We run home and clinic rehabilitation for people whose right arm has been weakened by stroke or muscle disease, and we build and maintain our own equipment. We need a soft inflatable jacket that raises the arm, with a control box worn on the body, and a jointed test dummy on which each jacket is set up. Wearers sit, stand and lean back in chairs indoors. They must be able to stop the jacket with the good hand. Without power the arm must come down by itself. The left arm stays free.

The body to fit has its shoulder joints 390 mm apart, 280 mm from shoulder to elbow and 232 mm from elbow to wrist. The arm weighs 3.8 kg, centred 290 mm from the shoulder.

Our workshop sews, machines, welds and prints. Suppliers mould, cast, forge, bend sheet, and make circuit boards and hydraulic parts.

| Need | Target or limit |
|---|---|
| Lifting torque | 11.5 N·m at 90° of lift; 25 N·m at 60° |
| Lifting speed | 60°/s |
| Lift, either arm | 15° to 90° |
| Free swing; elbow bend | 75° each way; 80° |
| Duty | 4 full lifts a minute, 1 h per charge |
| Mean pressure on the body at 11.5 N·m | 15 kPa |
| Working air pressure | 110 kPa at the body, 350 kPa elsewhere |
| Supply | 30 V nominal, 75 W |
| Jacket with box | 4 kg |
| Box with plugs and pads | 300 × 280 × 120 mm |
| Chair back against box | 200 N |
| Dummy's test weights | 2.4 kg at 224 mm from the shoulder, 0.7 kg at the wrist |
| Push on dummy's wrist | 100 N |
| Dummy and jacket together | 8.5 kg |
| Our cart | four M6 bolts, 236 × 159 mm |
| Volume; cost per set | 20 a year; €7,000 |

**Design reasoning**

**What the arm asks**

The arm needs 3.8 × 9.81 × 0.29 = 10.8 N·m when it is level. The target of 11.5 leaves 0.7 N·m for whatever I put on the arm, so the heavy parts belong on the torso.

The first choice is where the inflatable pushes or pulls. Air muscles over the shoulder would have a lever of about 60 mm. They would pull with 11.5 / 0.06 = 190 N, straight into a weak joint. Over 75° they must shorten by 80 mm, and at 25% contraction that takes 320 mm of muscle, which is longer than the upper arm. A folded tube in the armpit pushes the arm up and needs no joint of its own, because the wearer's skeleton guides it. I choose that.

**A tube that opens like a knee**

A folded tube gives πpr³ / (1 − cos a) when it is open by the angle a. With a girth of 208 mm at the fold, r is 33 mm, and πpr³ is 12.5 N·m at 110 kPa. The legs are 168 and 120 mm long from the crest. At 90° of lift the fold is open by 112° and gives 12.5 / 1.37 = 9.1 N·m. It opens about 1.8° there for each degree of lift, so the shoulder gets about 16 N·m before losses in the cloth. At 60° I estimate 28 N·m. A girth of 186 mm would give (186/208)³ × 16 = 11.4 N·m at 90°, with nothing left for losses.

The torso leg is a single stem. On the arm a single round tube could roll off sideways, so that leg parts into two branches that cradle it. A web sewn to both branches keeps them from spreading. Only the stem's foot is fixed to the ribs and only the branches to the arm, so nothing has to slide and the fold leaves the armpit as the arm rises.

The shell is woven cloth, cut flat and sewn. The bladder inside is two coated plies, heat-sealed round their edge and on a bought port. It is cut a quarter oversize, so the shell carries the pressure. A pleat in the fold lets the shell open straight.

**Spreading the push**

At the rated point I estimate 58 N on the ribs and 50 N square to the arm. A nylon plate of 70 × 72 mm on the ribs brings that to 58 / 5,040 = 11.5 kPa. A curved one of 80 × 52 mm on the arm has a pad that spans 71 mm across the push, which gives 50 / (71 × 52) = 13.5 kPa. The flat plate is routed from 3 mm PA6 sheet; the curved one is sintered in PA12. Foam and a soft capacitive sensor lie under each, so the controller can read the load.

The actuator also pushes along the arm with about 58 N. The 40 mm arm strap and the sleeve have to hold that.

The shirt is stretch knit, with woven harness panels where straps pull. A 50 mm belt takes the level reaction and carries the box. I size its 4 mm wire ring for 200 N: 200 × 57 / 12 over a section modulus of 6.3 mm³ is about 150 MPa. The 25 mm chest strap has a 2 mm ring, for 50 N. Both straps have a scale with 5 mm steps, so a fitting can be repeated. On the free side a folded gusset and the sleeve's cap together give 100 mm under the arm, and 90° of lift takes 98.

**Air fast enough for 60°/s**

The actuator holds about 0.85 L, so filling it to 110 kPa takes 0.85 × 2.1 = 1.8 L of free air. A compressor of 13 L/min alone would need 8 s, and the lift may take only 1.25 s. A larger compressor would break both the power and the mass limit. I add a 750 mL reservoir at 350 kPa, which gives 0.75 × (3.5 − 1.1) = 1.8 L as it falls to the actuator's pressure. Four lifts a minute use 7.2 L, so the compressor keeps up.

Two proportional valves fill and two vent, on one milled aluminium manifold. A fifth valve is open without power and lets the arm down. Relief valves at 420 and 135 kPa guard the two sides. The hot feed line is PTFE with metal fittings.

**A box behind the back**

Two 15 V packs in series make 30 V and 96 Wh. The packs are 77 mm tall and the reservoir is 73 mm across, which leads to a case 85 mm deep. It hangs on the belt by two padded hooks, one on each side of the spine.

A chair back would push a plain lid into the wiring. The lid therefore has 5 mm ribs, and it comes to rest on a post, the battery bay's wall and five studs. Because the chair also covers the lid's air slots, nine more are in the side.

The wearer's stop button is held in the good hand or clipped to the belt's front, and has two contacts. One drops a relay; the other shuts a transistor in the same supply. Either one stops the compressor and opens the dump valve.

A mould for the case alone would cost some €20,000, or €1,000 a set in the first year, a seventh of the cost aim. So the case, lid, sensor housings and dummy shells are sintered from nylon powder, which needs no tools.

**A dummy that doesn't spoil the test**

The shells are hollow PA12, 3 mm thick on the torso and 2 mm on the arms. A push of 100 N at 512 mm is 51 N·m, too much to leave to a nylon shoulder. Each shoulder has an aluminium bracket, yoke and arm bar. The lift axis runs in two flanged bearings 28 mm apart, which take 51 / 0.028 = 1.8 kN each of their 2.25. Closer than 23 mm they would be overloaded. The swing axis uses one double-row bearing, 33 mm above the lift axis. With the arm hanging on its stop, the push makes 54.4 N·m there and the test weights and the arm add about 2.3; the rows' load centres are 19 mm apart, so each takes 56.7 / 0.019 = 3.0 kN of its 3.1. Across the bar's bore, 21 × 12 mm of metal is left, and 51,200 / 504 gives about 100 MPa, well inside 6061-T6's yield of at least 240. The elbow is a bar end in a nylon fork, with rubber friction washers that are to hold the angle set.

**Leads, assembly and service**

Four motion sensors sit on the breastbone, both upper arms and the right wrist. A fifth module on the back reads the two load sensors. Their cables run outside the shirt, with slack for the arm's travel, to two sockets on the box.

The shoulders are built on the bench and screwed into the torso from above. The jacket is sewn as a whole and dressed on the dummy. The manifold is built up with its valves and all fittings but the outlet before it goes into the box, so it can be leak-tested on the bench. The actuator changes as a unit: two zips at the ribs, one at the arm and a push-in hose coupling. Four screws open the box.

**Against the brief**

- Torque: to be tested. The margin for cloth losses is 4.5 N·m at 90° but only about 3 at 60°.
- Speed: to be tested. The valves must pass about 86 L/min, and the reservoir ends level with the actuator, so the last degrees may lag; if they do, the reservoir must grow.
- Lift range: the dummy's stops allow 13° to 108°; whether the air brings the right arm to 90° hangs on the torque test. On the left the cloth has 2 mm to spare at 90°; beyond that the knit stretches.
- Swing and elbow: the dummy gives 85° each way with the arm level, and 90°. How freely the actuator's root follows the swing is to be tested.
- Duty: the charge lasts, as 96 Wh / 75 W is 1.3 h even at full power. The box's heat has yet to be worked out: at 55 °C in a pack the controller lowers the arm.
- Mean body pressure: not shown. The arm's 13.5 kPa rests on an estimated force, which has to be measured. It rises with the higher torque at small lifts, so the controller must watch it.
- Air pressure and supply: met at 110 and 350 kPa and 30 V. The 75 W isn't shown: compressor, valves with fan, and electronics take 60 + 10 + 4 = 74 W before converter losses, so the compressor must be throttled to fit.
- Stop and power loss: both open the dump valve; how fast the arm then comes down is to be tested.
- Mass: met on the parts estimate, at 3.6 kg for jacket and box and 7.4 kg with the dummy.
- Box: met, 266 × 247 × 106 mm over fitting, plugs, pads and screw heads.
- Chair back: to be tested. I estimate 3.6 mm of sag over the compressor, with 4 mm of room. Creep in warm nylon can use that up, so the lid must first get thicker.
- Test weights: the shoulder carries them, at 8.8 N·m of the swing bearing's 59; whether the elbow's friction holds the one at the wrist is to be tested. They have no seat of their own and must be strapped on.
- Wrist push: lift bearings and bar hold. The swing bearing has almost nothing in hand, so it is to be tested, with the yoke, the bracket in its nylon seat and the elbow. Those three need their sums first, and the bearing its maker's word or a larger size.
- Cart: met, with four M6 inserts on its pattern.
- Cost: not costed; quotes have to be added up before release. Sintered parts without tools, flat-cut cloth and standard bought parts serve it.

The weakest point is the arm strap: if it slips under the 58 N, the actuator walks toward the elbow. Its grip must be proven, or a woven tether to the harness added, which isn't in the model yet.

design.py (build123d, millimetres) builds the pieces and their assembly, and ends with product, the parts list, where each made piece names the folder of its shop programs. Its other words: bodies: what moves as one, the first standing still; joins: how the copies of a body hold; joints: a tree, each at 0 in the pose drawn; stops: copies that meet at the end of a range; cables: drawn only; order: each copy with the way it comes from, and how far; show: about six seconds of the product at work; stands: false if it is held, hung or bolted down; mounted: what a wall, door or bench holds; slings: cloth or cord fast to two bodies; yearly: how many are made in a year; spec: the ratings, loads, sizes and flows of such a product; drives: what moves each axis; tools: tool points with their payload. Part 1 of 4:

FILE: design.py
"""Soft inflatable shoulder-assist jacket with its control box, worn by its test mannequin."""

import math
from functools import cache

from build123d import *


RIGHT, LEFT = -1, 1  # the wearer's sides, as signs of x
ON_FLOOR = (Align.CENTER, Align.CENTER, Align.MIN)

# ---- Mannequin ----
TORSO = [  # z, half width, front, back, fullness in front, fullness behind
    (-12, 167, -124, 113, 2.5, 2.5),
    (50, 163, -118, 108, 2.5, 2.5),
    (100, 153, -114, 100, 2.5, 2.6),
    (150, 144, -113, 93, 2.5, 2.7),
    (205, 142, -113, 91, 2.6, 2.9),
    (260, 145, -114, 92, 2.7, 2.9),
    (286, 151, -128, 95, 3.0, 2.8),
    (316, 158, -141, 98, 3.2, 2.7),
    (350, 165, -140, 101, 3.0, 2.6),
    (385, 178, -127, 102, 2.7, 2.6),
    (420, 195, -108, 100, 2.5, 2.5),
    (455, 199, -89, 94, 2.4, 2.4),
    (485, 189, -72, 83, 2.3, 2.3),
    (503, 172, -63, 74, 2.2, 2.2),
    (518, 147, -57, 66, 2.0, 2.0),
    (529, 113, -54, 61, 2.0, 2.0),
    (537, 80, -52, 58, 2.0, 2.0),
    (547, 61, -50, 55, 2.1, 2.1),
    (570, 53, -46, 50, 2.2, 2.2),
    (598, 45, -40, 43, 2.2, 2.2),
    (618, 33, -31, 34, 2.1, 2.1),
    (634, 20, -22, 25, 2.0, 2.0),
]
ARM = [  # z from the shoulder's centre with the arm straight; to the outer side, to the inner side, half depth
    (-530, 19, 31, 23),
    (-480, 25, 35, 28),
    (-450, 31, 38, 32),
    (-400, 37, 42, 38),
    (-330, 44, 46, 43),
    (-280, 43, 43, 42),
    (-230, 46, 45, 45),
    (-170, 52, 46, 49),
    (-145, 53, 43.5, 49),
    (-120, 53, 41, 49),
    (-85, 51, 32, 46),
    (-55, 42, 20, 36),
]
AROUND = 48  # points round a section
TORSO_WALL, ARM_WALL, BULKHEAD = 3, 2, 4
RIM_CUT = 10  # the length of the cut that blunts the rims at the armholes and the elbows
WAIST_Z, CHEST_HALF, FLANGE_W, FLANGE_T = 250, 168, 30, 6
WAIST_SCREWS = [(x, y) for x in (-88, 88) for y in (-80, 58)]
FOOT_W, FOOT_BOSS, FOOT_BOLTS = 22, 15, [(x, y) for x in (-118, 118) for y in (-85, 74)]  # M6, from under the cart's top
NECK_Z, NECK_TILT, NECK_HOLE, NECK_R = 616, 14, 42, 7
GRID_W, GRID_DEEP = 1, 0.6  # the engraved grid by which the garment's slip is read; it ends under the hem and the cuffs
HIP_GRID, WRIST_GRID = (28, 0, 34, 64), (10, -512, -478, -464)  # its upright lines; z of their foot, of its level line and of their top
SHOULDER_X, SHOULDER_Z, UPPER_ARM, FOREARM = 195, 436, 280, 232
SWING = {RIGHT: -15, LEFT: -10}  # horizontal flexion, forward from the side
LIFT = {RIGHT: 66, LEFT: 13}  # elevation from hanging
BEND = {RIGHT: 8, LEFT: 0}  # elbow
SWING_BACK, SWING_FORE, LIFT_LOW, LIFT_HIGH, BEND_MOST = -85, 85, 13, 108, 90  # the swing ends where the arm meets the torso

# The ball-bearing shoulders and the elbows, sized for a push of 100 N at the wrist, 51 N m
# The end screws clamp the inner rings, the spacers and the bar. One outer ring is pressed home and locates the arm; the other floats in a G7 seat, its flange off the cheek
BEARING_BORE, BEARING_D, BEARING_W, INNER_RING, BEARING_FLANGE = 15, 28, 7, 19, (30.25, 1.5)
BALL_ROW, RACE_PLAY = (24, 3), 0.05
SWING_BORE, SWING_D, SWING_W, SWING_RING, SEAT_LIP, LIP_T = 25, 37, 10, 29, 34, 2
SNAP_RING, SNAP_GROOVE_W = (33.6, 38.2, 1.5), 1.6  # SB 37 in its groove
SEAT_D, SWING_SEAT_D, PIN_D, JOURNAL_D = (d - 0.01 for d in (BEARING_D, SWING_D, BEARING_BORE, SWING_BORE))  # light press fits, N7, and push fits, g6
FLOAT_SEAT_D, FLOAT, SEAT_LEAD = BEARING_D + 0.02, 1, 0.4  # the stack scatters by 0.64 at most
BAR_W, BAR_T, BAR_HEAD_R, BAR_NECK_R, BAR_SCREW_Z = 25, 12, 18, 10, -160
YOKE_HALF, YOKE_W, YOKE_LOW, YOKE_GAP, YOKE_WEB = 18, 31, -34, 14, 6
YOKE_ROOF = round(YOKE_HALF * math.tan(math.radians(LIFT_HIGH - 90)) + BAR_W / 2 / math.cos(math.radians(LIFT_HIGH - 90)), 1)
YOKE_TOP = YOKE_ROOF + YOKE_WEB
DOWEL, DOWEL_HOLE, STOP_ALONG, DOWEL_L, PIN_L, ELBOW_HOLE = 6, 5.98, 24, 30, 34, 6.1
SPACER_L = (YOKE_W - BAR_T) / 2 + BEARING_FLANGE[1] - BEARING_W
LIFT_STOP = Vector(-(BAR_W + DOWEL) / 2, 0, -STOP_ALONG).rotate(Axis.Y, -LIFT_LOW)
BRACKET_L, BRACKET_W, BRACKET_Z, BRACKET_SCREWS, PAD_FROM, CHEST_RIB = 83, 36, YOKE_TOP + 1, (-70, -42), 31, 4
BRACKET_T, BRACKET_HEAD_R = 15, 23.5
COLLAR_D, COLLAR_TOP, JOURNAL_TOP, JOURNAL_LEAD = 28, BRACKET_Z + LIP_T, BRACKET_Z + LIP_T + SWING_W - 0.3, 0.5
END_WASHER, SWING_WASHER, END_SCREW_L, END_THREAD = (6.4, 18, 3), (6.4, 28, 2), 12, (13, 15)  # tapped, and drilled
BRACKET_GRIP, SHELL_FROM, HUB_R, HUB_W, WASHER_D, WASHER_BORE, WASHER_T, WASHER_SQUEEZE = 10, 66, 22, 48, 24, 6.4, 2, 0.3
HUB_LEAD_L, HUB_LEAD = 4, 1  # the fork's mouth rides up on the friction washers, which a fitter's pin holds until the bolt drives it out

# ---- Garment: each layer lies between two heights above the mannequin ----
KNIT, WOVEN, WEBBING = (0.3, 1.3), (1.3, 1.8), (1.8, 2.8)
HEM, ZIP, SIDE_ZIP, CHEST_PATCH, NECK_TAPE = (1.3, 1.8), (0.3, 1.6), (1.8, 3.5), (1.6, 3.1), (0.1, 1.1)
ARMHOLE_X, ARMHOLE_Z, HARNESS_X, HEM_Z, HEM_W, ZIP_HALF, OVER_TOP = 183, 441, 174, 56, 14, 5, 560
NECKLINE = [(85, 538), (79, 527), (62, 511), (33, 500), (ZIP_HALF, 497)]  # x, z
COLLAR_EDGE = [(68, 542), (58, 528), (44, 519), (25, 512), (ZIP_HALF, 504)]
NAPE, NAPE_EDGE = 526, 540
HARNESS_FRONT = [(118, OVER_TOP, 0), (116, 525, 0), (106, 458, 14), (71, 455, 8), (70, 410, 10), (128, 406, 25), (158, 374, 35), (150, 322, 60),
                 (128, 284, 40), (72, 268, 15), (56, 256, 10), (54, 189, 12), (HARNESS_X, 180, 0), (HARNESS_X, OVER_TOP, 0)]  # x, z, corner radius
HARNESS_BACK = [(118, OVER_TOP, 0), (116, 525, 0), (100, 470, 40), (122, 390, 80), (104, 290, 40), (70, 268, 12), (68, 189, 12),
                (HARNESS_X, 180, 0), (HARNESS_X, OVER_TOP, 0)]
CROSS_HALF, CROSS_Z, CROSS_RISE, CROSS_W = 132, 392, 88, 44
PATCH_W, PATCH_H, PATCH_Z = 56, 72, 314
NECK_TAPE_W, NECK_TAPE_Z = 26, (528, 603)
# A side zip and a rear zip lie on each harness, and hold the actuator on the weak side; the other side's pair is shut on itself
SIDE_ZIP_Y, SIDE_ZIP_Z = (-56, -48), (184, 380)
REAR_ZIP_Y, REAR_ZIP_Z = (30, 38), (184, 340)
DIAL_X, DIAL_Y, DIAL_D, LACE_GUIDE_Y = 143, -15, 28, 40
STRAP_FROM, ARM_STRAP_W = {RIGHT: 117, LEFT: 85}, 40  # down the arm
CAP_FULL, CAP_CREASE, ELBOW_CREASE = {RIGHT: 0.2, LEFT: 0.6}, {RIGHT: 1.8, LEFT: 0.6}, 5
SHOULDER_ROOM = (40, 53)  # that the sleeve leaves beside and above the shoulder's centre
CAP_SAG = {RIGHT: 6, LEFT: 0}  # the cap's underside lies on the actuator
ELBOW_HALF, CUFF, WRIST_BAND = 30, 470, (474, 506)
ARM_PANEL = {RIGHT: (119, 171, -28, 0), LEFT: (88, 226, -4, 7)}  # from, to, its edge across the arm, the edge's slant
GUSSET_EDGE, GUSSET_LEAN = -6, 6  # the left arm's panel runs on into the armpit
GUSSET_AT, GUSSET_R, GUSSET_GAP, GUSSET_BORE = (170, -9, 420), 52, 0.8, 82  # the circle on which the hanging arm's gusset folds, the room between its plies, its opening
ARM_PATCH_L, ARM_PATCH_TURN, ARM_PATCH_EDGE = 54, 32, 27
SLEEVE_ZIP, SLEEVE_ZIP_HALF = {RIGHT: 28, LEFT: -150}, 2.5  # its angle round the arm
SLEEVE_SLIDER = {RIGHT: 424, LEFT: 332}  # down the arm
# The arm straps and the wrist band open behind the arm. A hook tab is sewn on one end and laps the loop tape on the other, so the girth is set by 15 either way
BANDS = {"arm_strap_right": (-72, -1), "arm_strap_left": (60, 1), "wrist_band": (-80, -1)}  # the opening's angle round the arm, and the way in which the tab points
BAND_GAP, TAB_SEWN, TAB_LAP, CLOSURE_T = 15, 16, 42, 1.5
THREAD_D, PIPING_D, ZIP_END_D = 0.6, 1.5, 3
SEAM_ALLOWANCE, SEAL_ALLOWANCE, BLADDER_OVERSIZE = 10, 6, 1.25  # of the flat patterns

# Webbing
WEB_T, WEB_GAP, TICK_W, TICK_DEEP, TICK_PITCH, TAB_R = 1, 1, 1.8, 0.3, 5, 9
LOWER_W, LOWER_Z, CHEST_W, CHEST_Z, CHEST_LEAN, KEEPER_W = 50, 234, 25, 435, 29, 12
CINCHES = {  # width; x of its start, of the ring, and of the tab's two ends; the headings at which it touches the body
    "lower": (LOWER_W, -135, 102, -14, 98, (-72, -58, -44, -30, -18, -9, -3, 3, 9, 18, 30, 44, 58, 76)),
    "chest": (CHEST_W, -126, 59, 13, 58, (-26, -17, -10, -5, -1, 1, 5, 10, 17)),
}
TABS = {"lower": (LOWER_W, 27), "chest": (31, 22)}  # width, and where the scale starts
RINGS = {"lower": (4, 13, 10.5), "chest": (2, 10, 6.5)}  # wire, span, and the length of the webbing's eye; a pull of 200 N bends the lower ring with 150 MPa
ANCHOR_L, ANCHOR_GAP, EYE_PLAY, EYE_SLOPE = 16, 0.1, 0.1, 25
BACK_HALF, BACK_TUCK, BACK_HEADINGS = 136, 1.5, (-72, -60, -48, -36, -24, -6, 0, 6, 24, 36, 48, 60, 72)  # the stitches draw the strap's ends that far in
KEEPER_HEADINGS = (50, 56, 62, 72, 98, 122, 146, 172, 186, 200, 215)

# Load plates with their pads and compression sensors lie under the actuator's two ends, where it pushes: its 58 N on the ribs and 50 N on the arm press with 12 kPa.
# The side plate lies on the belt line, below the plate of the hanging arm; the arm's plate lies wholly on its strap and seat
PLATE, ARM_PLATE, PLATE_T, PLATE_R, PAD_T, DIELECTRIC_T = (70, 72), (80, 52), 3, 8, 3, 2
ELECTRODE, ARM_ELECTRODE, ELECTRODE_T, ELECTRODE_R = (18, 68), (25, 48), 0.5, 4  # 8 pF, and 16 pF when pressed flat
SIDE_STACK, SIDE_LEAN, SIDE_POCKET_Z = (-145.5, -9, 223), 2.2, (183, 333)
CUFF_R, CUFF_DOWN, CUFF_OUT, CUFF_LEAN = 54, STRAP_FROM[RIGHT] + ARM_PLATE[1] / 2, 46.3, 6  # the arm's stack is curved round it: its inside radius, and where its middle lies
SEAT_EDGE = -28  # across the arm: beyond it a strip of webbing widens the right strap to the plate's length
FORK_ZIP, FORK_ZIP_T, FORK_WEB_L, WEB_HALF, WEB_LIFTS = (8, 60), 1.7, 40, 28, 17  # the web's half angle round the arm, and where it lifts off the pocket to pass over the zip
SENSOR_T = 2 * ELECTRODE_T + DIELECTRIC_T
STACK = PAD_T + SENSOR_T + PLATE_T

# Actuator: a stem on the ribs that flattens toward its fold, and two round branches that part just beyond the fold and cradle the arm.
# Only the stem's foot is sewn to the torso's pocket, and the branches are zipped to the arm's, so nothing slides: it opens like a knee, and its fold leaves the armpit.
# Its girth at the fold is 208, so opened to an angle a it gives pi p r^3 / (1 - cos a), with pi p r^3 = 12.5 N m at the controller's limit of 110 kPa.
# Its legs are 168 and 120 long from the fold's crest: at 60, 90 and 108 degrees of lift it is open by 67, 112 and 153, and gives the joint 28, 16 and 24 N m before the cloth's losses.
# It also pushes along the arm, with 58 N at 90 degrees; the tightened strap and the sleeve hold that
STEM = [  # along it; half its thickness, half its width, and how far it lies toward the back
    (0, 10, 10, 0), (2.5, 16.5, 16.5, 0), (9, 22, 22, 0), (20, 24.5, 25, 0), (70, 27.5, 32, 3), (124, 26, 39, 7), (160, 24, 42, 9), (174, 17, 35, 9), (180, 8, 21, 9)]
STEM_DROP, STEM_OUT, STEM_TILT, STEM_SECTIONS = 21, 21.8, 7.3, 30
BRANCH_ROOT, BRANCH_TIP, BRANCH_BELLY, BRANCH_R = (-69, 21, -22), (-72, 29, -168), 70, (23, 22, 17.5)  # in the arm's frame
CROTCH_R, CROTCH_L = 11, 52  # the cloth rounds over between the branches, that far from their root
CROTCH_GAP, BRANCH_SPLAY = 10, 6  # between the branches' seams in the flat, and the angle by which each leaves the middle
FOLD, FOLD_LEAN = (-206, -4, 367), 23
PLEAT_FROM, PLEAT_GAP = 3, 0.1  # the cloth that is tucked into the fold lets it open straight
SHELL, FILM = (-0.3, 0), (-0.65, -0.35)
HOSE_D, HOSE_BORE, HOSE_GRIP, HOSE_LEAD, NECK_L = 8, 5, 12, 16, 6
NECK_D, GLUED_L, GLUE_GAP, TIE_W = 11, 15, 0.1, 2.5  # the hose is bonded in the port's spigot, and the shell's neck is tied on this
BOAT_W, BOAT_EDGE, BOAT_R, BOAT_Z = 30, 0.5, 16, (3, 13)  # the port's wings thin out into the bladder's edge seal, and leave no channel
COUPLING, COUPLING_WAY, COUPLING_L = (-218, -30, 60), (-0.7, 0.2, -0.7), 36
INLET_WAY = [(-178, -22, 125)]
SUPPLY_WAY = [(-268, 4, 50), (-252, 50, 105), (-206, 106, 172)]

# Sensor modules
CASE_W, CASE_L, CASE_H, CASE_R, CASE_WALL, CASE_CORNER, CASE_SPOUT_Z = 30, 40, 13, 2.5, 1.5, 7, 7.5
NODE_W, NODE_L, NODE_T, NODE_Y, NODE_Z, NODE_SCREW_Z, BOARD_R = 25, 30, 1, 2.5, 3.5, 2, 3
NODE_HOLES, NODE_HOLE_D = [(-9.5, 11.5), (9.5, -11.5)], 2.4
TAPE_SIZE, TAPE_T, CABLE_D, LEAD_D, LEAD_XS, LEAD_Z, CABLE_GRIP = (14, 26), 2, 4, 3, (5.5, -2.5), 6.5, 0.4
PLUG_ROOM = 12  # the readout's case is that much longer, for the sensors' plugs and their parted leads
CHEST_SENSOR_Z, ARM_SENSOR, WRIST_SENSOR, READOUT = 322, {RIGHT: (142, 32), LEFT: (106, 8)}, (490, 24), (-136, 392)

# ---- Control box, worn at the small of the back; all of it. Its Z points away from the wearer, its Y up ----
BOX_W, BOX_H, BOX_D, BOX_WALL, BOX_R, BOX_Y, BOX_Z = 255, 215, 85, 2.5, 10, 110, 162.5
RIM_Z = BOX_D - BOX_WALL
LID_SCREWS = [(x, y) for x in (-120, 120) for y in (-100, 100)]
LID_SLOT = (4.4, 3.4)  # under each screw's head, pointing to the middle: lid and case shrink unlike by up to 0.9 over the diagonal, and two slots take 1.4
HOOK_X, HOOK_W, HOOK_DEEP, HOOK_T, HOOK_ARM, HOOK_GATE = 48, 32, 11, 4.5, 5, 2  # one on each side of the spine; the back strap slips in by its edge
HOOK_PAD, HOOK_PAD_T, BACK_PAD, BACK_PAD_T, BACK_PAD_Y = (36, 64), 8, (150, 50), 8, -58
TANK_D, TANK_L, TANK_NECK, TANK_AT, SADDLES = 73, 198, 8, (92, -66, 41), (-70, 30)  # 750 mL; placed by its port
SADDLE_W, CLIP_T, CLIP_ABOVE = 16, 4, 7  # the saddles reach past its axis, and snap over it
DRAIN_BELOW, DRAIN_BOSS, DRAIN_WELL = 31, 0.5, 14  # the drain is low in its base; the button lies 2 deep in a finger's well in the box's side
PLUG_W, PLUG_GRIP = 10, 0.04
BATTERY, BATTERY_X, BATTERY_Y, BAY_H = (23, 85, 77), (-113.1, -87.3), 20.5, 50
LID_PAD, LID_PAD_T, LID_RIBS_X, LID_RIB_Y, RIB, RIB_DEEP = (44, 50), 4, (-68, 42, 100), -33, 2, 5
# A chair's back presses the lid on a post, on the battery bay's wall, and by five studs on the manifold and the control board's screws.
# 200 N on 80 x 80 sink it by 2.5 over the power leads and by 3.6 over the compressor, which both lie 4 below it
LID_POST, POST_D, POST_FOOT_D, SOCKET_DEEP, MANIFOLD_STUD, STUD_GAP = (-7, 76), 7, 9, 3, (100, 36), 0.2
PUMP_AT, PUMP_D, PUMP_L, PUMP_MOTOR_D, PUMP_MOTOR_L, PUMP_PORTS = (-36, 0, 48.5), 60, 44, 40, 46, (16.5, -14.5)
PUMP_FEET, PUMP_FOOT_T, MOUNT_D, MOUNT_H, MOUNT_Z = [(x, y) for x in (-26, 26) for y in (-5, 51)], 3, 10, 8, 8.5
MANIFOLD_AT, MANIFOLD = (104, 33, 33), (24, 120, 40)
GALLERY_Z, GALLERY_D, FEED_END, VENT_END, VALVE_PORT_D, PASSAGE_D = 8, 6, -2, 9, 2.5, 4.2
TAP_DEEP, VALVE_THREAD = 6, (7.5, 9.5)  # tapped, and drilled
VALVES_Y, VALVE_SCREW_Z, VALVE_BASE, VALVE_COIL = (-22, -5, 12, 29, 46), 15.5, (38, 16, 8), 37  # fill, fill, vent, vent, dump
INLET_Y, RELIEF_Y, FEED_TAP_Y, SILENCER_Y, OUTLET_Y, ARM_TAPS_Y = -45, -13.5, -30.5, 20.5, 20.5, (-46, -37)
MANIFOLD_SCREWS, MANIFOLD_HOLE_D = [(8, -26), (8, 38)], 4.5  # for M4, ISO 273 medium
G18_D, G18_PITCH, G18_DRILL, G18_L, G18_DEEP, G18_DRILLED = 9.73, 0.907, 8.8, 5.5, 7, 10  # G1/8 pipe thread, ISO 228
TUBE_D, TUBE_BORE, ELBOW_RISE, ELBOW_REACH, FITTING_L, CHECK_L = 6, 4, 12, 17, {6: 15, 8: 22}, 40
COMPUTER_AT, COMPUTER, COMPUTER_HOLES = (41, 49, 9), (54.6, 86.4), [(-24.1, -28.6), (24.1, -28.6), (-21, 37.4), (21, 37.4)]
CONTROL_AT, CONTROL, CONTROL_T, POWER_PLUG_H = (40, 47, 50), (80, 104), 1.6, 16.5  # a mated JST VH
CONTROL_HOLES, CONTROL_HOLE_D = [(x, y) for x in (-35, 32) for y in (-48, 48)], 3.2
VALVE_PLUGS = [(35, MANIFOLD_AT[1] + y - CONTROL_AT[1]) for y in VALVES_Y]  # places on the control board
PLUGS = {"power": (-33, 36), "battery 1": (-33, 21), "battery 2": (-33, 3), "charge": (-17, 5), "computer": (-15, -8), "pump": (-18, -43), "throttle": (-7, -45),
         "bus 1": (-24, 46), "bus 2": (-12, 46), "fan": (-3, 46), "stop": (8.5, 46), "start": (20, 46)}
BOARD_SCREW = 3, 8, 5.7, 2.49  # thread, length, and its head's width and height
PRESSURE_SENSORS = [(17, -22), (17, -38), (4, -38)]
FAN, FAN_T, FAN_PITCH, FAN_BORE = 40, 10, 32, 37
AIR_SLOT, AIR_PITCH, AIR_SLOTS, SIDE_INLET = (44, 3), 7, 9, (-60, BOX_D / 2)  # the fan draws through the box's side too, for a chair's back covers the lid
ESC_AT, ESC, ESC_EARS = (36, -16, 9), (44, 18), 26
START_XZ, POWER_XZ, CHARGE_XZ, STOP_XZ, SOCKETS_XZ = (-88, 58), (-96, 18), (-86, 38), (-107, 44), [(-66, 70), (-66, 16)]
# The wearer holds the stop button in the sound hand, or clips it on the front of the 50 mm belt, whose edge takes the press. On the mannequin it is parked on the same belt behind
GRIP, GRIP_SLEEVE, BELT_CLIP, STOP_PARK = (30, 64, 30), 14, (12, 1), (108, 76.5)
COIL_AT, COIL_R, COIL_PITCH, COIL_TURNS = (126, 88, 148), 13, 5, 13  # its coiled cord is 1.45 m long; the hand gets 0.9 m from the plug, round the body


# ---- Shapes that several pieces share ----
def block(x0, x1, y0, y1, z0, z1):
    return Solid.make_box(abs(x1 - x0), abs(y1 - y0), abs(z1 - z0), Plane((min(x0, x1), min(y0, y1), min(z0, z1))))


def rod(d, start, end):
    start, end = Vector(start), Vector(end)
    return Solid.make_cylinder(d / 2, (end - start).length, Plane(start, z_dir=end - start))


def frame(origin, x, z):
    """The place at origin whose Z is z, and whose X lies as near to x as it can."""
    x, z = Vector(x), Vector(z).normalized()
    return Plane(origin, x_dir=x - z * x.dot(z), z_dir=z).location


def spot(place, *point):
    return (place * Pos(*point)).position


def way(place, *direction):
    return spot(place, *direction) - place.position


@cache
def even(rows, count):
    """Rows at even steps, on curves that pass through the given ones and never overshoot them."""
    steps = [math.hypot(b[0] - a[0], b[1] - a[1]) for a, b in zip(rows, rows[1:])]
    rates = [[(v - u) / h for u, v in zip(a, b)] for a, b, h in zip(rows, rows[1:], steps)]
    slopes = [rates[0], *([2 * p * q / (p + q) if p * q > 0 else 0 for p, q in zip(a, b)] for a, b in zip(rates, rates[1:])), rates[-1]]
    out = []
    for i in range(count):
        s, k = i * sum(steps) / (count - 1), 0
        while k < len(steps) - 1 and s > steps[k]:
            s, k = s - steps[k], k + 1
        t, h = s / steps[k], steps[k]
        out.append([(1 + 2 * t) * (1 - t) ** 2 * a + t * (1 - t) ** 2 * h * p + t * t * (3 - 2 * t) * b + t * t * (t - 1) * h * q
                    for a, b, p, q in zip(rows[k], rows[k + 1], slopes[k], slopes[k + 1])])
    return out


def row_at(rows, z):
    fine = even(tuple(rows), 400)
    a, b = next((a, b) for a, b in zip(fine, fine[1:]) if b[0] >= z)
    return [u + (v - u) * (z - a[0]) / (b[0] - a[0]) for u, v in zip(a, b)]


def turns(count=AROUND):
    return [math.radians(70 + 360 * k / count) for k in range(count)]


def oval(z, x0, x1, y0, y1, front=2, back=2, count=AROUND):
    """Points round a level section; a fullness of 2 is an ellipse."""
    points = []
    for t in turns(count):
        c, s = math.cos(t), math.sin(t)
        n = (front + back) / 2 + (back - front) / 2 * s
        r = (abs(c) ** n + abs(s) ** n) ** (-1 / n)
        points.append(Vector((x0 + x1 + (x1 - x0) * r * c) / 2, (y0 + y1 + (y1 - y0) * r * s) / 2, z))
    return points


def torso_ring(row, grow=0, count=AROUND):
    z, half, front, back, *fullness = row
    return oval(z, -half - grow, half + grow, front - grow, back + grow, *fullness, count)


def arm_ring(row, grow=0, count=AROUND):
    z, outer, inner, half = row
    return oval(z, -inner - grow, outer + grow, -half - grow, half + grow, count=count)


def grown(rings, height):
    """The rings moved outward, square to their surface; the first and the last stay flat."""
    out = []
    for i, ring in enumerate(rings):
        flat = (ring[AROUND // 3] - ring[0]).cross(ring[2 * AROUND // 3] - ring[0])
        along = [rings[i + 1][k] - rings[i - 1][k] if 0 < i < len(rings) - 1 else flat for k in range(AROUND)]
        out.append([p + (ring[(k + 1) % AROUND] - ring[k - 1]).cross(along[k]).normalized() * height for k, p in enumerate(ring)])
    return out


def closed(ring):
    return Wire([Edge.make_spline(ring, periodic=True, parameters=list(range(len(ring) + 1)))])


def lofted(rings, height):
    return Solid.make_loft([closed(ring) for ring in grown(rings, height)])


@cache
def torso(height):
    """The torso's form, that far above the mannequin's surface."""
    return lofted([torso_ring(row) for row in even(tuple(TORSO), 48)], height)


@cache
def arm(height):
    """The straight arm's form, hanging from the shoulder's centre, with its outer side toward +X."""
    return lofted([arm_ring(row) for row in even(tuple(ARM), 26)], height)


def meets(form, start, heading):
    """Where a line from inside a form comes out of it, and the normal there."""
    start, heading = Vector(start), Vector(heading)
    return max(form.faces().sort_by(SortBy.AREA)[-1].find_intersection_points(Axis(start, heading)), key=lambda hit: (hit[0] - start).dot(heading))


def seat(form, start, heading, x):
    point, normal = meets(form, start, heading)
    return frame(point, x, normal)


def arm_seat(height, down, angle, x=None):
    """A place on the arm, that far down it and round it from its outer side; Y points toward the wrist."""
    heading = Vector(1, 0, 0).rotate(Axis.Z, angle)
    return seat(arm(height), (0, 0, -down), heading, x or Vector(0, 0, -1).cross(heading))


# ---- Where the links stand. The mannequin is bolted on a cart, and its left wrist hangs lower than the cart's top ----
CART = Pos(0, 0, -spot(Pos(0, 0, SHOULDER_Z) * Rot(0, -LIFT[LEFT], 0), -row_at(ARM, -UPPER_ARM - FOREARM)[2], 0, -UPPER_ARM - FOREARM).Z)
BRACKET_AT = {side: Pos(side * SHOULDER_X, 0, SHOULDER_Z) * Rot(0, 0, 90 - side * 90) for side in (RIGHT, LEFT)}
YOKE_AT = {side: BRACKET_AT[side] * Rot(0, 0, -side * SWING[side]) for side in (RIGHT, LEFT)}
ARM_AT = {side: YOKE_AT[side] * Rot(0, -LIFT[side], 0) for side in (RIGHT, LEFT)}


def elbow(angle):
    return Pos(0, 0, -UPPER_ARM) * Rot(0, -angle, 0) * Pos(0, 0, UPPER_ARM)


FOREARM_AT = {side: ARM_AT[side] * elbow(BEND[side]) for side in (RIGHT, LEFT)}


# ---- The mannequin ----
def flange(z0, z1, width=FLANGE_W):
    """A level rim inside the torso's wall."""
    row = row_at(TORSO, (z0 + z1) / 2)
    rim = Face(closed(torso_ring([z0, *row[1:]], -TORSO_WALL / 2)), [closed(torso_ring([z0, *row[1:]], -width))])
    return Solid.extrude(rim, (0, 0, z1 - z0))


def grid(form, lines, foot, level, top):
    """The grooves of the reference grid."""
    fan = [Rot(0, 0, 360 * k / lines) * block(-GRID_W / 2, GRID_W / 2, 10, 200, foot - 1, top) for k in range(lines)]
    return block(-220, 220, -220, 220, level - GRID_W / 2, level + GRID_W / 2).fuse(*fan) - form(-GRID_DEEP)


def rim_cut(form, wall, plane, heading):
    """Where a plane cuts a shell aslant, the wall's inner half is cut back along a heading, so the rim ends in a land and not in a feather edge."""
    middle = section(form(-wall / 2), plane, mode=Mode.PRIVATE).wire()
    opening = Face(closed([middle @ (t / math.tau % 1) - Vector(heading) * wall for t in turns()]))
    return Solid.extrude(opening, Vector(heading) * RIM_CUT)


def make_hip_shell():
    with BuildPart() as part:
        add(torso(0))
        add(block(-200, 200, -200, 200, 0, WAIST_Z), mode=Mode.INTERSECT)
        add(grid(torso, *HIP_GRID), mode=Mode.SUBTRACT)
        add(torso(-TORSO_WALL), mode=Mode.SUBTRACT)
        add([flange(0, FLANGE_T, FOOT_W), flange(WAIST_Z - FLANGE_T, WAIST_Z)])
        add([rod(FOOT_BOSS, (x, y, 0), (x, y, FOOT_BOSS)) for x, y in FOOT_BOLTS])
        add([rod(7, (x, y, 0), (x, y, FOOT_BOSS)) for x, y in FOOT_BOLTS], mode=Mode.SUBTRACT)
        with Locations(*[(x, y, WAIST_Z) for x, y in WAIST_SCREWS]):
            Hole(4.5 / 2, FLANGE_T)
            Hole(12.6 / 2, 2)  # pilots for the chest's bosses
    return part.part


def make_chest_shell():
    neck = Pos(0, 0, NECK_Z) * Rot(NECK_TILT, 0, 0)
    roof = SHOULDER_Z + BRACKET_Z + BRACKET_T
    with BuildPart() as part:
        add(torso(0))
        add(block(-CHEST_HALF, CHEST_HALF, -200, 200, WAIST_Z, 700), mode=Mode.INTERSECT)
        add(neck * block(-80, 80, -80, 80, 0, 60), mode=Mode.SUBTRACT)
        fillet(part.faces().sort_by(Axis.Z)[-1].edges(), NECK_R)
        add(torso(-TORSO_WALL).cut(neck * block(-80, 80, -80, 80, -BULKHEAD, 60)), mode=Mode.SUBTRACT)
        add(neck * rod(NECK_HOLE + 2 * TORSO_WALL, (0, 0, -30), (0, 0, -1)))
        add(neck * rod(NECK_HOLE, (0, 0, -30 + TORSO_WALL), (0, 0, 1)), mode=Mode.SUBTRACT)
        add(flange(WAIST_Z, WAIST_Z + FLANGE_T))
        add([rod(12, (x, y, WAIST_Z - 2), (x, y, WAIST_Z + 11)) for x, y in WAIST_SCREWS])
        add([rod(5, (x, y, WAIST_Z - 2), (x, y, WAIST_Z + 11)) for x, y in WAIST_SCREWS], mode=Mode.SUBTRACT)
        add([rim_cut(torso, TORSO_WALL, Plane.YZ.offset(side * CHEST_HALF), (-side, 0, 0)) for side in (RIGHT, LEFT)], mode=Mode.SUBTRACT)  # the armholes
        for side in (RIGHT, LEFT):  # under each shoulder, a channel between two ribs takes the bracket
            pad = block(-BRACKET_L, -PAD_FROM, -BRACKET_W / 2 - 3, BRACKET_W / 2 + 3, BRACKET_Z + BRACKET_T / 2, 120)
            ribs = [block(x, x + CHEST_RIB, -120, 120, BRACKET_Z + BRACKET_T / 2, 120) for x in (-BRACKET_L, -PAD_FROM - CHEST_RIB)]
            add(BRACKET_AT[side] * pad.fuse(*ribs) & torso(-TORSO_WALL / 2))
            add(BRACKET_AT[side] * block(-BRACKET_L - 1, 0, -BRACKET_W / 2 - 0.3, BRACKET_W / 2 + 0.3, BRACKET_Z, BRACKET_Z + BRACKET_T), mode=Mode.SUBTRACT)
            for x in BRACKET_SCREWS:
                x = side * (SHOULDER_X + x)
                add([rod(5.5, (x, 0, roof), (x, 0, OVER_TOP)), rod(11, (x, 0, roof + BRACKET_GRIP), (x, 0, OVER_TOP))], mode=Mode.SUBTRACT)
    return part.part


def bracket_outline():
    with BuildSketch() as outline:
        Rectangle(BRACKET_L, BRACKET_W, align=(Align.MAX, Align.CENTER))
        fillet(outline.vertices().group_by(Axis.X)[0], 5)
        Circle(BRACKET_HEAD_R)
        fillet([v for v in outline.vertices() if -BRACKET_HEAD_R < v.X < 0], BAR_NECK_R)
    return outline.sketch


def mouth(part, d):
    """The edge of a bore in a plate's top."""
    return [e for e in part.edges().group_by(Axis.Z)[-1].filter_by(GeomType.CIRCLE) if abs(e.radius - d / 2) < 0.01]


def make_shoulder_bracket():
    with BuildPart() as part:
        extrude(bracket_outline(), BRACKET_T)
        with Locations((0, 0, BRACKET_T)):
            CounterBoreHole(SEAT_LIP / 2, SWING_SEAT_D / 2, BRACKET_T - LIP_T)
        with Locations((0, 0, LIP_T + SWING_W)):
            Cylinder(SNAP_RING[1] / 2, SNAP_GROOVE_W, align=ON_FLOOR, mode=Mode.SUBTRACT)
        with Locations(*[(x, 0, BRACKET_T) for x in BRACKET_SCREWS]):
            Hole(5 / 2)
        chamfer(mouth(part, SWING_SEAT_D), 0.3)
    return part.part


def make_shoulder_yoke():
    half = YOKE_W / 2
    with BuildPart() as part:
        add(block(-YOKE_HALF, YOKE_HALF, -half, half, YOKE_LOW, YOKE_TOP))
        add(block(-YOKE_HALF, YOKE_HALF, -YOKE_GAP / 2, YOKE_GAP / 2, YOKE_LOW, YOKE_ROOF), mode=Mode.SUBTRACT)
        add([rod(COLLAR_D, (0, 0, YOKE_TOP), (0, 0, COLLAR_TOP)), rod(JOURNAL_D, (0, 0, COLLAR_TOP), (0, 0, JOURNAL_TOP))])
        chamfer(part.edges().sort_by(Axis.Z)[-1], JOURNAL_LEAD)
        with Locations((0, 0, JOURNAL_TOP)):
            CounterBoreHole(5 / 2, 6 / 2, *END_THREAD)
        add([rod(SEAT_D, (0, -half, 0), (0, half, 0)), rod(DOWEL_HOLE, LIFT_STOP - (0, half, 0), LIFT_STOP + (0, half, 0))], mode=Mode.SUBTRACT)
        add(rod(FLOAT_SEAT_D, (0, -half, 0), (0, 0, 0)), mode=Mode.SUBTRACT)
        chamfer([e for e in part.edges().filter_by(GeomType.CIRCLE) if e.radius > DOWEL and abs(e.arc_center.Y) > half - 0.1], SEAT_LEAD)
    return part.part


def bar_outline():
    with BuildSketch() as outline:
        with Locations((UPPER_ARM / 2, 0)):
            SlotCenterToCenter(UPPER_ARM, BAR_W)
        Circle(BAR_HEAD_R)
        fillet([v for v in outline.vertices() if 0 < v.X < BAR_HEAD_R], BAR_NECK_R)
    return outline.sketch


def make_arm_bar():
    with BuildPart() as part:
        extrude(bar_outline(), BAR_T)
        for x, d in ((0, BEARING_BORE), (-BAR_SCREW_Z, 5), (UPPER_ARM, ELBOW_HOLE)):
            with Locations((x, 0, BAR_T)):
                Hole(d / 2)
        chamfer(mouth(part, BEARING_BORE), 0.3)
    return part.part


NOTCH_AT = Pos(-2, 0, -UPPER_ARM) * Rot(0, BEND_MOST / 2, 0)


def elbow_notch():
    """The wedge that the elbow closes when it bends."""
    return NOTCH_AT * block(0, 100, -60, 60, 0, 100)


def make_upper_arm_shell():
    low = HUB_R + 2 - UPPER_ARM
    with BuildPart() as part:
        add(arm(0))
        add(block(-70, 70, -70, 70, low, -SHELL_FROM), mode=Mode.INTERSECT)
        add(arm(-ARM_WALL) & block(-70, 70, -70, 70, low + BULKHEAD, -SHELL_FROM - BULKHEAD), mode=Mode.SUBTRACT)
        add(elbow_notch(), mode=Mode.SUBTRACT)
        add(rod(16, (0, -BAR_T / 2, BAR_SCREW_Z), (0, -60, BAR_SCREW_Z)) & arm(-ARM_WALL / 2))
        add([rod(5.5, (0, 0, BAR_SCREW_Z), (0, -60, BAR_SCREW_Z)), rod(10, (0, -BAR_T / 2 - 6, BAR_SCREW_Z), (0, -60, BAR_SCREW_Z))], mode=Mode.SUBTRACT)
        add(block(-BAR_W / 2 - 0.3, BAR_W / 2 + 0.3, -BAR_T / 2, BAR_T / 2 + 0.5, -UPPER_ARM, 0), mode=Mode.SUBTRACT)
    return part.part


def make_forearm():
    top, tip, gap = -UPPER_ARM - 2, -UPPER_ARM - FOREARM, BAR_T / 2 + WASHER_T - WASHER_SQUEEZE
    pin = lambda d, y0, y1: rod(d, (0, y0, -UPPER_ARM), (0, y1, -UPPER_ARM))
    between_bulkheads = block(-70, 70, -70, 70, tip + BULKHEAD, top - 2 * BULKHEAD)
    flare = [(HUB_R - HUB_LEAD_L, gap), (HUB_R + HUB_LEAD_L, gap + 2 * HUB_LEAD)]
    lead_in = Pos(0, 0, -UPPER_ARM) * Rot(90, 0, 0) * turned(*flare, *[(r, -y) for r, y in flare[::-1]])
    with BuildPart() as part:
        add(arm(0))
        add(block(-70, 70, -70, 70, tip, top), mode=Mode.INTERSECT)
        add(grid(arm, *WRIST_GRID), mode=Mode.SUBTRACT)
        add(arm(-ARM_WALL) & between_bulkheads, mode=Mode.SUBTRACT)
        add(elbow_notch(), mode=Mode.SUBTRACT)
        add(rim_cut(arm, ARM_WALL, Plane(NOTCH_AT), (-1, 0, 0)) & between_bulkheads, mode=Mode.SUBTRACT)
        add(pin(2 * HUB_R, -HUB_W / 2, HUB_W / 2))  # the fork; its two inner faces stop the bar
        add([block(-BAR_W / 2, 70, -gap, gap, -UPPER_ARM - BAR_W / 2, 0), pin(BAR_W + 2, -gap, gap)], mode=Mode.SUBTRACT)
        add(lead_in & block(-BAR_W / 2, 70, -70, 70, -UPPER_ARM, 0), mode=Mode.SUBTRACT)
        add([pin(6.4, -70, 70), pin(13, -70, 6 - HUB_W / 2), pin(16, HUB_W / 2 - 7, 70)], mode=Mode.SUBTRACT)
    return part.part


def make_friction_washer():
    with BuildPart() as part:
        with BuildSketch():
            Circle(WASHER_D / 2)
            Circle(WASHER_BORE / 2, mode=Mode.SUBTRACT)
        extrude(amount=WASHER_T)
    return part.part


# ---- The shirt and its harness. Its panels are cut flat and sewn; each is drawn as it is worn, without the allowance that is turned in, simplified ----
def cloth(form, layer, shape):
    """Cloth that lies on a form, between the layer's two heights and inside a shape."""
    with BuildPart() as part:
        add(form(layer[1]))
        add(shape, mode=Mode.INTERSECT)
        add(form(layer[0]), mode=Mode.SUBTRACT)
    return part.part


def pattern(corners, side=LEFT):
    """A panel as seen from the front: corners of x, z and a radius."""
    with BuildSketch() as outline:
        Polygon(*[(side * x, z) for x, z, _ in corners][::side], align=None)
        for x, z, radius in corners:
            if radius:
                fillet(outline.vertices().sort_by_distance((side * x, z, 0))[0], radius)
    return outline.sketch


def through(outline, face, start=0):
    """An outline seen from the front, drawn out through the front (-1) or the back (1) of the torso from y = start."""
    return Solid.extrude((Plane.XZ.offset(-start) * outline).face(), (0, face * 200 - start, 0))


def shirt_front_pattern(side):
    at = lambda points: [(side * x, z) for x, z in points]
    with BuildSketch() as outline:
        with BuildLine():
            Spline(*at(COLLAR_EDGE))
            Polyline(*at([COLLAR_EDGE[-1], (ZIP_HALF, HEM_Z), (ARMHOLE_X, HEM_Z), (ARMHOLE_X, OVER_TOP), (COLLAR_EDGE[0][0], OVER_TOP), COLLAR_EDGE[0]]))
        make_face()
    return outline.sketch


def shirt_back_pattern():
    half = [(ARMHOLE_X, HEM_Z, 0), (ARMHOLE_X, OVER_TOP, 0), (COLLAR_EDGE[0][0], OVER_TOP, 0), (COLLAR_EDGE[0][0], NAPE_EDGE, 0)]
    return pattern(half + [(-x, z, r) for x, z, r in half[::-1]])


def collar_front_pattern(side):
    at = lambda points: [(side * x, z) for x, z in points]
    with BuildSketch() as outline:
        with BuildLine():
            Spline(*at(NECKLINE))
            Spline(*at(COLLAR_EDGE))
            Line(*at([NECKLINE[-1], COLLAR_EDGE[-1]]))
            Polyline(*at([NECKLINE[0], (NECKLINE[0][0], OVER_TOP), (COLLAR_EDGE[0][0], OVER_TOP), COLLAR_EDGE[0]]))
        make_face()
    return outline.sketch


def collar_back_pattern():
    (x, z), (inner, top) = NECKLINE[0], COLLAR_EDGE[0]
    with BuildSketch() as outline:
        with BuildLine():
            ThreePointArc((-x, z - 4), (0, NAPE), (x, z - 4))
            Polyline((x, z - 4), (x, OVER_TOP), (inner, OVER_TOP), (inner, NAPE_EDGE), (-inner, NAPE_EDGE), (-inner, OVER_TOP), (-x, OVER_TOP), (-x, z - 4))
        make_face()
    return outline.sketch


def cross_pattern():
    half = CROSS_W / 2
    quarter = [(0, half, 20), (CROSS_HALF, CROSS_RISE + half, 6), (CROSS_HALF, CROSS_RISE - half, 6), (half * CROSS_HALF / CROSS_RISE, 0, 12)]
    right = quarter + [(x, -z, r) for x, z, r in quarter[-2::-1]]
    return pattern([(x, CROSS_Z + z, r) for x, z, r in right + [(-x, z, r) for x, z, r in right[-2:0:-1]]][::-1])


def patch_pattern(width, z0, z1):
    return pattern([(-width / 2, z0, 2), (width / 2, z0, 2), (width / 2, z1, 2), (-width / 2, z1, 2)])


PANELS = {  # each panel's outline, its layer, and the face of the torso that it lies on
    "shirt_front_right": (lambda: shirt_front_pattern(RIGHT), KNIT, -1),
    "shirt_front_left": (lambda: shirt_front_pattern(LEFT), KNIT, -1),
    "shirt_back": (shirt_back_pattern, KNIT, 1),
    "collar_right": (lambda: collar_front_pattern(RIGHT), HEM, -1),
    "collar_left": (lambda: collar_front_pattern(LEFT), HEM, -1),
    "collar_back": (collar_back_pattern, HEM, 1),
    "harness_front_right": (lambda: pattern(HARNESS_FRONT, RIGHT), WOVEN, -1),
    "harness_front_left": (lambda: pattern(HARNESS_FRONT, LEFT), WOVEN, -1),
    "harness_back_right": (lambda: pattern(HARNESS_BACK, RIGHT), WOVEN, 1),
    "harness_back_left": (lambda: pattern(HARNESS_BACK, LEFT), WOVEN, 1),
    "back_cross": (cross_pattern, WEBBING, 1),
    "chest_patch": (lambda: patch_pattern(PATCH_W, PATCH_Z - PATCH_H / 2, PATCH_Z + PATCH_H / 2), CHEST_PATCH, -1),
    "neck_tape": (lambda: patch_pattern(NECK_TAPE_W, *NECK_TAPE_Z), NECK_TAPE, -1),
}


@cache
def panel(name):
    outline, layer, face = PANELS[name]
    return cloth(torso, layer, through(outline(), face))


def other_hand(piece):
    with BuildPart() as part:
        add(piece)
        mirror(about=Plane.YZ, mode=Mode.REPLACE)
    return part.part


def make_shirt_front_right():
    return panel("shirt_front_right")


def make_shirt_front_left():
    return other_hand(panel("shirt_front_right"))


def make_shirt_back():
    return panel("shirt_back")


def make_collar_right():
    return panel("collar_right")


def make_collar_left():
    return other_hand(panel("collar_right"))


def make_collar_back():
    return panel("collar_back")


def make_harness_front_right():
    return panel("harness_front_right")


def make_harness_front_left():
    return other_hand(panel("harness_front_right"))


def make_harness_back_right():
    return panel("harness_back_right")


def make_harness_back_left():
    return other_hand(panel("harness_back_right"))


def make_back_cross():
    return panel("back_cross")


def make_chest_patch():
    return panel("chest_patch")


def make_neck_tape():
    return panel("neck_tape")


@cache
def make_hem_right():
    return cloth(torso, HEM, block(-ZIP_HALF, -200, -200, 200, HEM_Z, HEM_Z + HEM_W))


def make_hem_left():
    return other_hand(make_hem_right())


def make_front_zip():
    return cloth(torso, ZIP, block(-ZIP_HALF, ZIP_HALF, -200, 0, HEM_Z, COLLAR_EDGE[-1][1]))


@cache
def make_side_zip_right():
    return cloth(torso, SIDE_ZIP, block(0, -200, *SIDE_ZIP_Y, *SIDE_ZIP_Z))


def make_side_zip_left():
    return other_hand(make_side_zip_right())


@cache
def make_rear_zip_right():
    return cloth(torso, SIDE_ZIP, block(0, -200, *REAR_ZIP_Y, *REAR_ZIP_Z))


def make_rear_zip_left():
    return other_hand(make_rear_zip_right())


def make_zip_slider():
    with BuildPart() as part:
        with BuildSketch():
            Trapezoid(10, 12, 80)
        extrude(amount=3)
        with BuildSketch(Plane.XY.offset(3)):
            with Locations((0, -8)):
                SlotOverall(20, 6, rotation=90)
            with Locations((0, -14)):
                Circle(1.5, mode=Mode.SUBTRACT)
        extrude(amount=1.5)
    return part.part


def make_lace_dial():
    with BuildPart() as part:
        Cylinder(DIAL_D / 2 + 3, 1.2, align=ON_FLOOR)  # the flange that is stitched down
        Cylinder(DIAL_D / 2 - 3, 4, align=ON_FLOOR)
        with Locations((0, 0, 4)):
            Cylinder(DIAL_D / 2, 6, align=ON_FLOOR)
        fillet(part.edges().sort_by(Axis.Z)[-1], 2)
        with Locations((0, 0, 4)), PolarLocations(DIAL_D / 2 + 0.6, 16):
            Cylinder(1.5, 6, align=ON_FLOOR, mode=Mode.SUBTRACT)
    return part.part


def make_lace_guide():
    with BuildPart() as part:
        Box(26, 10, 1, align=ON_FLOOR)
        Box(20, 5, 4.5, align=ON_FLOOR)
        add(rod(2, (-13, 0, 2.5), (13, 0, 2.5)), mode=Mode.SUBTRACT)
    return part.part


# ---- The sleeves ----
def down(start, end):
    """The stretch of the arm between two distances from the shoulder."""
    return block(-90, 90, -90, 90, -end, -start)

@cache
def cap_rings(side):
    """Sections of the sleeve's cap, in the middle of the knit, from the arm strap to the armhole."""
    middle, count, row = sum(KNIT) / 2, 14, lambda d: row_at(ARM, d - STRAP_FROM[side])
    ring, lower = ([spot(ARM_AT[side], *p) for p in arm_ring(row(d), middle)] for d in (0, -5))
    lines = []
    for t, start, before in zip(turns(), ring, lower):
        end, normal = meets(torso(middle), (side * ARMHOLE_X, 0, ARMHOLE_Z), (0, side * math.sin(t), math.cos(t)))
        chord, top = start - end, (1 + math.cos(t)) / 2
        outward = (Vector(side, 0, 0) - normal * normal.X * side).normalized()
        leaving = (outward * top + chord.normalized() * (1 - top) + Vector(side, 0, 0) * CAP_FULL[side]).normalized()
        lines.append((start, start + (start - before).normalized() * chord.length * 0.3, end + leaving * chord.length * 0.3, end))
    rings = [[a * (1 - u) ** 3 + b * 3 * u * (1 - u) ** 2 + c * 3 * u * u * (1 - u) + d * u ** 3 for a, b, c, d in lines] for u in (i / count for i in range(count + 1))]
    sag = lambda u, t: way(ARM_AT[side], -CAP_SAG[side] * math.sin(math.pi * u) ** 2 * ((1 - math.cos(t)) / 2) ** 2, 0, 0)
    rings = [[p + sag(i / count, t) for t, p in zip(turns(), ring)] for i, ring in enumerate(rings)]
    centre = BRACKET_AT[side].position
    share = lambda d: math.hypot(math.hypot(d.X, d.Y) / SHOULDER_ROOM[0], d.Z / (SHOULDER_ROOM[1] if d.Z > 0 else YOKE_LOW))
    swell = lambda u, d: 1 + ((1 + share(d) ** -16) ** (1 / 16) - 1) * (1 - (2 * u - 1) ** 6)
    rings = [[centre + (p - centre) * swell(i / count, p - centre) for p in ring] for i, ring in enumerate(rings)]
    crease = lambda u, t: CAP_CREASE[side] * math.sin(math.pi * u) ** 2 * math.sin(8 * t + 5 * u) * (1 + math.cos(t)) / 2
    return [[p + (q - p) * crease(i / count, t) for t, p, q in zip(turns(), ring, out)] for i, (ring, out) in enumerate(zip(rings, grown(rings, 1)))]


def cap(side, height):
    """The cap's form, lofted through lines that run from seam to seam."""
    lines = [Wire([Edge.make_spline(list(line), parameters=list(range(len(line))))]) for line in zip(*grown(cap_rings(side), height - sum(KNIT) / 2))]
    skin = Shell.make_loft([*lines, lines[0]]).face()
    return Solid(Shell([skin, *(Face(Wire([edge])) for edge in skin.edges() if edge.is_closed)])).fix()


def sleeve_cap(side):
    with BuildPart() as part:
        add(cap(side, KNIT[1]))
        add(cap(side, KNIT[0]), mode=Mode.SUBTRACT)
    return part.part


def make_sleeve_cap_right():
    return sleeve_cap(RIGHT)


def make_sleeve_cap_left():
    return sleeve_cap(LEFT)


def armpit():
    """The side of the left sleeve's cap that lies toward the ribs."""
    seam = ARM_AT[LEFT] * Pos(GUSSET_EDGE, 0, -STRAP_FROM[LEFT])
    across = way(seam, 0, 0, 1).cross(Vector(1, 0, 0))
    return frame(seam.position, across, way(seam, 0, 0, 1)) * Rot(-GUSSET_LEAN, 0, 0) * block(-120, 120, 0, 120, -30, 200)


def make_armpit_panel():
    return cloth(lambda height: cap(LEFT, height), WOVEN, armpit())


def gusset_fold(height):
    """The room between the gusset's two plies, inside the lower half of the left armhole."""
    outer = 2 * KNIT[0] - KNIT[1]
    fold = Pos(*GUSSET_AT) * Rot(0, 90, 180) * Pos(0, 0, -24) * Solid.make_cone(*(GUSSET_R + height * 0.7 + r for r in (-20, 20)), 48)
    return (torso(outer + height) & fold) - torso(outer - GUSSET_GAP - height)


def gusset_opening(d=GUSSET_BORE):
    return rod(d, (0, 0, SHOULDER_Z), (300, 0, SHOULDER_Z))


def make_gusset():
    """It pulls out as the arm rises. With the cap it gives 100 under the arm; 90 degrees take 98, and the knit stretches to the 110 of the stop"""
    return cloth(gusset_fold, (0, KNIT[1] - KNIT[0]), block(150, ARMHOLE_X, -130, 130, 290, SHOULDER_Z) - gusset_opening())


def bent_elbow(height):
    """The form of the right elbow, with the crease that the knit makes in its notch."""
    rings, count = [], 10
    for u in (i / count for i in range(count + 1)):
        z, outer, inner, half = row_at(ARM, -UPPER_ARM + (2 * u - 1) * ELBOW_HALF)
        slack = math.sin(math.pi * u) ** 2
        ring = arm_ring((z, outer, inner, half), 0.8 * slack)
        ring = [p - Vector(ELBOW_CREASE * slack ** 2 * max(math.cos(t), 0) ** 4, 0, 0) for t, p in zip(turns(), ring)]
        rings.append([spot(elbow(BEND[RIGHT] * (1 - u * u * (3 - 2 * u))), *p) for p in ring])
    return lofted(rings, height)


def make_elbow_sleeve():
    with BuildPart() as part:
        add(bent_elbow(KNIT[1]))
        add(bent_elbow(KNIT[0]), mode=Mode.SUBTRACT)
    return part.part


TUBES = {  # each one's layer, and its two ends down the arm; the sleeves are parted at the elbows
    "upper_sleeve": (KNIT, STRAP_FROM[RIGHT], UPPER_ARM - ELBOW_HALF),
    "lower_sleeve": (KNIT, UPPER_ARM + ELBOW_HALF, WRIST_BAND[1]),
    "left_sleeve": (KNIT, STRAP_FROM[LEFT], UPPER_ARM - ELBOW_HALF),
    "left_lower_sleeve": (KNIT, UPPER_ARM - ELBOW_HALF, CUFF),
    "left_cuff": (HEM, CUFF - HEM_W, CUFF),
    "wrist_band": (WOVEN, *WRIST_BAND),
    "arm_strap_right": (WEBBING, STRAP_FROM[RIGHT], STRAP_FROM[RIGHT] + ARM_STRAP_W),
    "arm_strap_left": (WEBBING, STRAP_FROM[LEFT], STRAP_FROM[LEFT] + ARM_STRAP_W),
}


ZIPPED = {"lower_sleeve": RIGHT, "left_lower_sleeve": LEFT, "left_cuff": LEFT}  # open from end to end, for the sleeve's zip


def slit(angle, half):
    return Rot(0, 0, angle) * block(0, 150, -half, half, -600, 0)


def opening(name, trim=0):
    """Where a tube is open from end to end: for a zip, or between a band's ends."""
    return [*([slit(SLEEVE_ZIP[ZIPPED[name]], SLEEVE_ZIP_HALF - trim)] if name in ZIPPED else []), *([slit(BANDS[name][0], BAND_GAP / 2 - trim)] if name in BANDS else [])]


def tube(name):
    layer, *ends = TUBES[name]
    return cloth(arm, layer, down(*ends) - opening(name))


def closure(name):
    """A band's hook tab on its loop tape."""
    (layer, start, end), (angle, hand) = TUBES[name], BANDS[name]
    radius = row_at(ARM, -(start + end) / 2)[3] + layer[1]
    limits = [angle + hand * math.degrees(along / radius) for along in (-BAND_GAP / 2 - TAB_SEWN, 0, BAND_GAP / 2 + TAB_LAP)]
    sector = Face(Wire.make_polygon([(0, 0, 1 - end), *(Vector(150, 0, 1 - end).rotate(Axis.Z, a) for a in limits)]))
    return cloth(arm, (layer[1], layer[1] + CLOSURE_T), Solid.extrude(sector, (0, 0, end - start - 2)))


def make_upper_sleeve():
    return tube("upper_sleeve")


def make_lower_sleeve():
    return tube("lower_sleeve")


def make_left_sleeve():
    return tube("left_sleeve")


def make_left_lower_sleeve():
    return tube("left_lower_sleeve")


def make_left_cuff():
    return tube("left_cuff")


def make_wrist_band():
    return tube("wrist_band")


def make_wrist_closure():
    return closure("wrist_band")


def make_arm_strap_right():
    return tube("arm_strap_right")


def make_arm_closure_right():
    return closure("arm_strap_right")


def make_arm_closure_left():
    return closure("arm_strap_left")


def make_arm_strap_left():
    return tube("arm_strap_left")


PATCH_FROM = STRAP_FROM[RIGHT] + ARM_STRAP_W - 6
TROUGHS = {  # panels that go part of the way round the arm: their place on it, with +X their middle, and their length
    **{name: (Pos(edge, 0, -(start + end) / 2) * Rot(0, -slant, 0) * Rot(0, 0, 180), end - start)
       for name, (start, end, edge, slant) in (("arm_panel_right", ARM_PANEL[RIGHT]), ("arm_panel_left", ARM_PANEL[LEFT]))},
    "arm_patch": (Rot(0, 0, ARM_PATCH_TURN) * Pos(ARM_PATCH_EDGE, 0, -PATCH_FROM - ARM_PATCH_L / 2), ARM_PATCH_L),
    "plate_seat": (Pos(SEAT_EDGE, 0, -CUFF_DOWN - ARM_STRAP_W / 2) * Rot(0, 0, 180), ARM_PLATE[1] - ARM_STRAP_W),
}


def trough(name, layer=WOVEN):
    place, length = TROUGHS[name]
    return cloth(lambda height: place.inverse() * arm(height), layer, block(0, 90, -90, 90, -length / 2, length / 2))


def make_arm_panel_right():
    return trough("arm_panel_right")


def make_arm_panel_left():
    return trough("arm_panel_left")


def make_arm_patch():
    return trough("arm_patch")


def make_plate_seat():
    return trough("plate_seat", WEBBING)


def sleeve_zip(name):
    layer, *ends = TUBES[name]
    return cloth(arm, layer, down(*ends) & opening(name)[0])


def make_sleeve_zip_right():
    return sleeve_zip("lower_sleeve")


def make_sleeve_zip_left():
    return sleeve_zip("left_lower_sleeve")


# ---- Straps. A run is a start (x + iy), a heading, and steps of (length, turn) along the webbing's middle ----
def toward(heading):
    return complex(math.cos(math.radians(heading)), math.sin(math.radians(heading)))


def dot(a, b):
    return a.real * b.real + a.imag * b.imag


def after(point, heading, length, turn):
    chord = 2 * length / math.radians(turn) * math.sin(math.radians(turn / 2)) if turn else length
    return point + toward(heading + turn / 2) * chord, heading + turn


def length_of(run):
    return sum(length for length, _ in run[2])


def steps_of(run, start, end):
    at, steps = 0, []
    for length, turn in run[2]:
        if (kept := min(end, at + length) - max(start, at)) > 1e-6:
            steps.append((kept, turn * kept / length))
        at += length
    return steps


def reach(run, distance):
    """The point and the heading that far along a run."""
    here = run[:2]
    for step in steps_of(run, 0, distance):
        here = after(*here, *step)
    return here


def stretch(run, start, end):
    """The part of a run between two distances along it."""
    return *reach(run, start), steps_of(run, start, end)


def outside(run, gap):
    """The run that lies that far to the right of another."""
    point, heading, steps = run
    return point + toward(heading - 90) * gap, heading, [(length + gap * math.radians(turn), turn) for length, turn in steps]


def backward(run):
    point, heading = reach(run, length_of(run))
    return point, heading + 180, [(length, -turn) for length, turn in run[2][::-1]]


def distance_to(run, x):
    return min(range(int(length_of(run))), key=lambda d: abs(reach(run, d)[0].real - x))


def taut(points, headings):
    """Webbing pulled tight round points, which lie to its left: it touches them at each heading."""
    outs = [toward(h - 90) for h in headings]
    touch = [max(points, key=lambda p: dot(p, out)) + out * WEB_T / 2 for out in outs]
    corners = [p + toward(h) * dot(q - p, out) / dot(toward(h), out) for p, q, h, out in zip(touch, touch[1:], headings, outs[1:])]
    line = [touch[0] - toward(headings[0]) * 3, *corners, touch[-1] + toward(headings[-1]) * 3]
    sides = [abs(b - a) for a, b in zip(line, line[1:])]
    cuts = [0, *(max(min(a / 2, b / 2, abs(c - p), abs(c - q)) - 0.7, 0.4) for a, b, c, p, q in zip(sides, sides[1:], corners, touch, touch[1:])), 0]
    steps = [(sides[0] - cuts[1], 0)]
    for k, turn in enumerate((b - a for a, b in zip(headings, headings[1:])), 1):
        steps += [(cuts[k] / math.tan(math.radians(turn / 2)) * math.radians(turn), turn), (sides[k] - cuts[k] - cuts[k + 1], 0)]
    return line[0], headings[0], steps


def on_torso(place, width, headings, more=()):
    """The run of a strap over the harness panels."""
    origin, axes = place.position, [way(place, *d) for d in ((1, 0, 0), (0, 1, 0), (0, 0, 1))]
    near = (p - origin for d in range(-45, 46, 3) for p in torso_ring(row_at(TORSO, origin.Z + d), 0, 180))
    points = [complex(p.dot(axes[0]), p.dot(axes[1])) for p in near if abs(p.dot(axes[2])) <= width / 2]
    return outside(taut(points + list(more), headings), WOVEN[1])


def eye_radius(name):
    """Of the webbing's middle, where it goes round the ring."""
    return (RINGS[name][0] + WEB_T) / 2 + EYE_PLAY
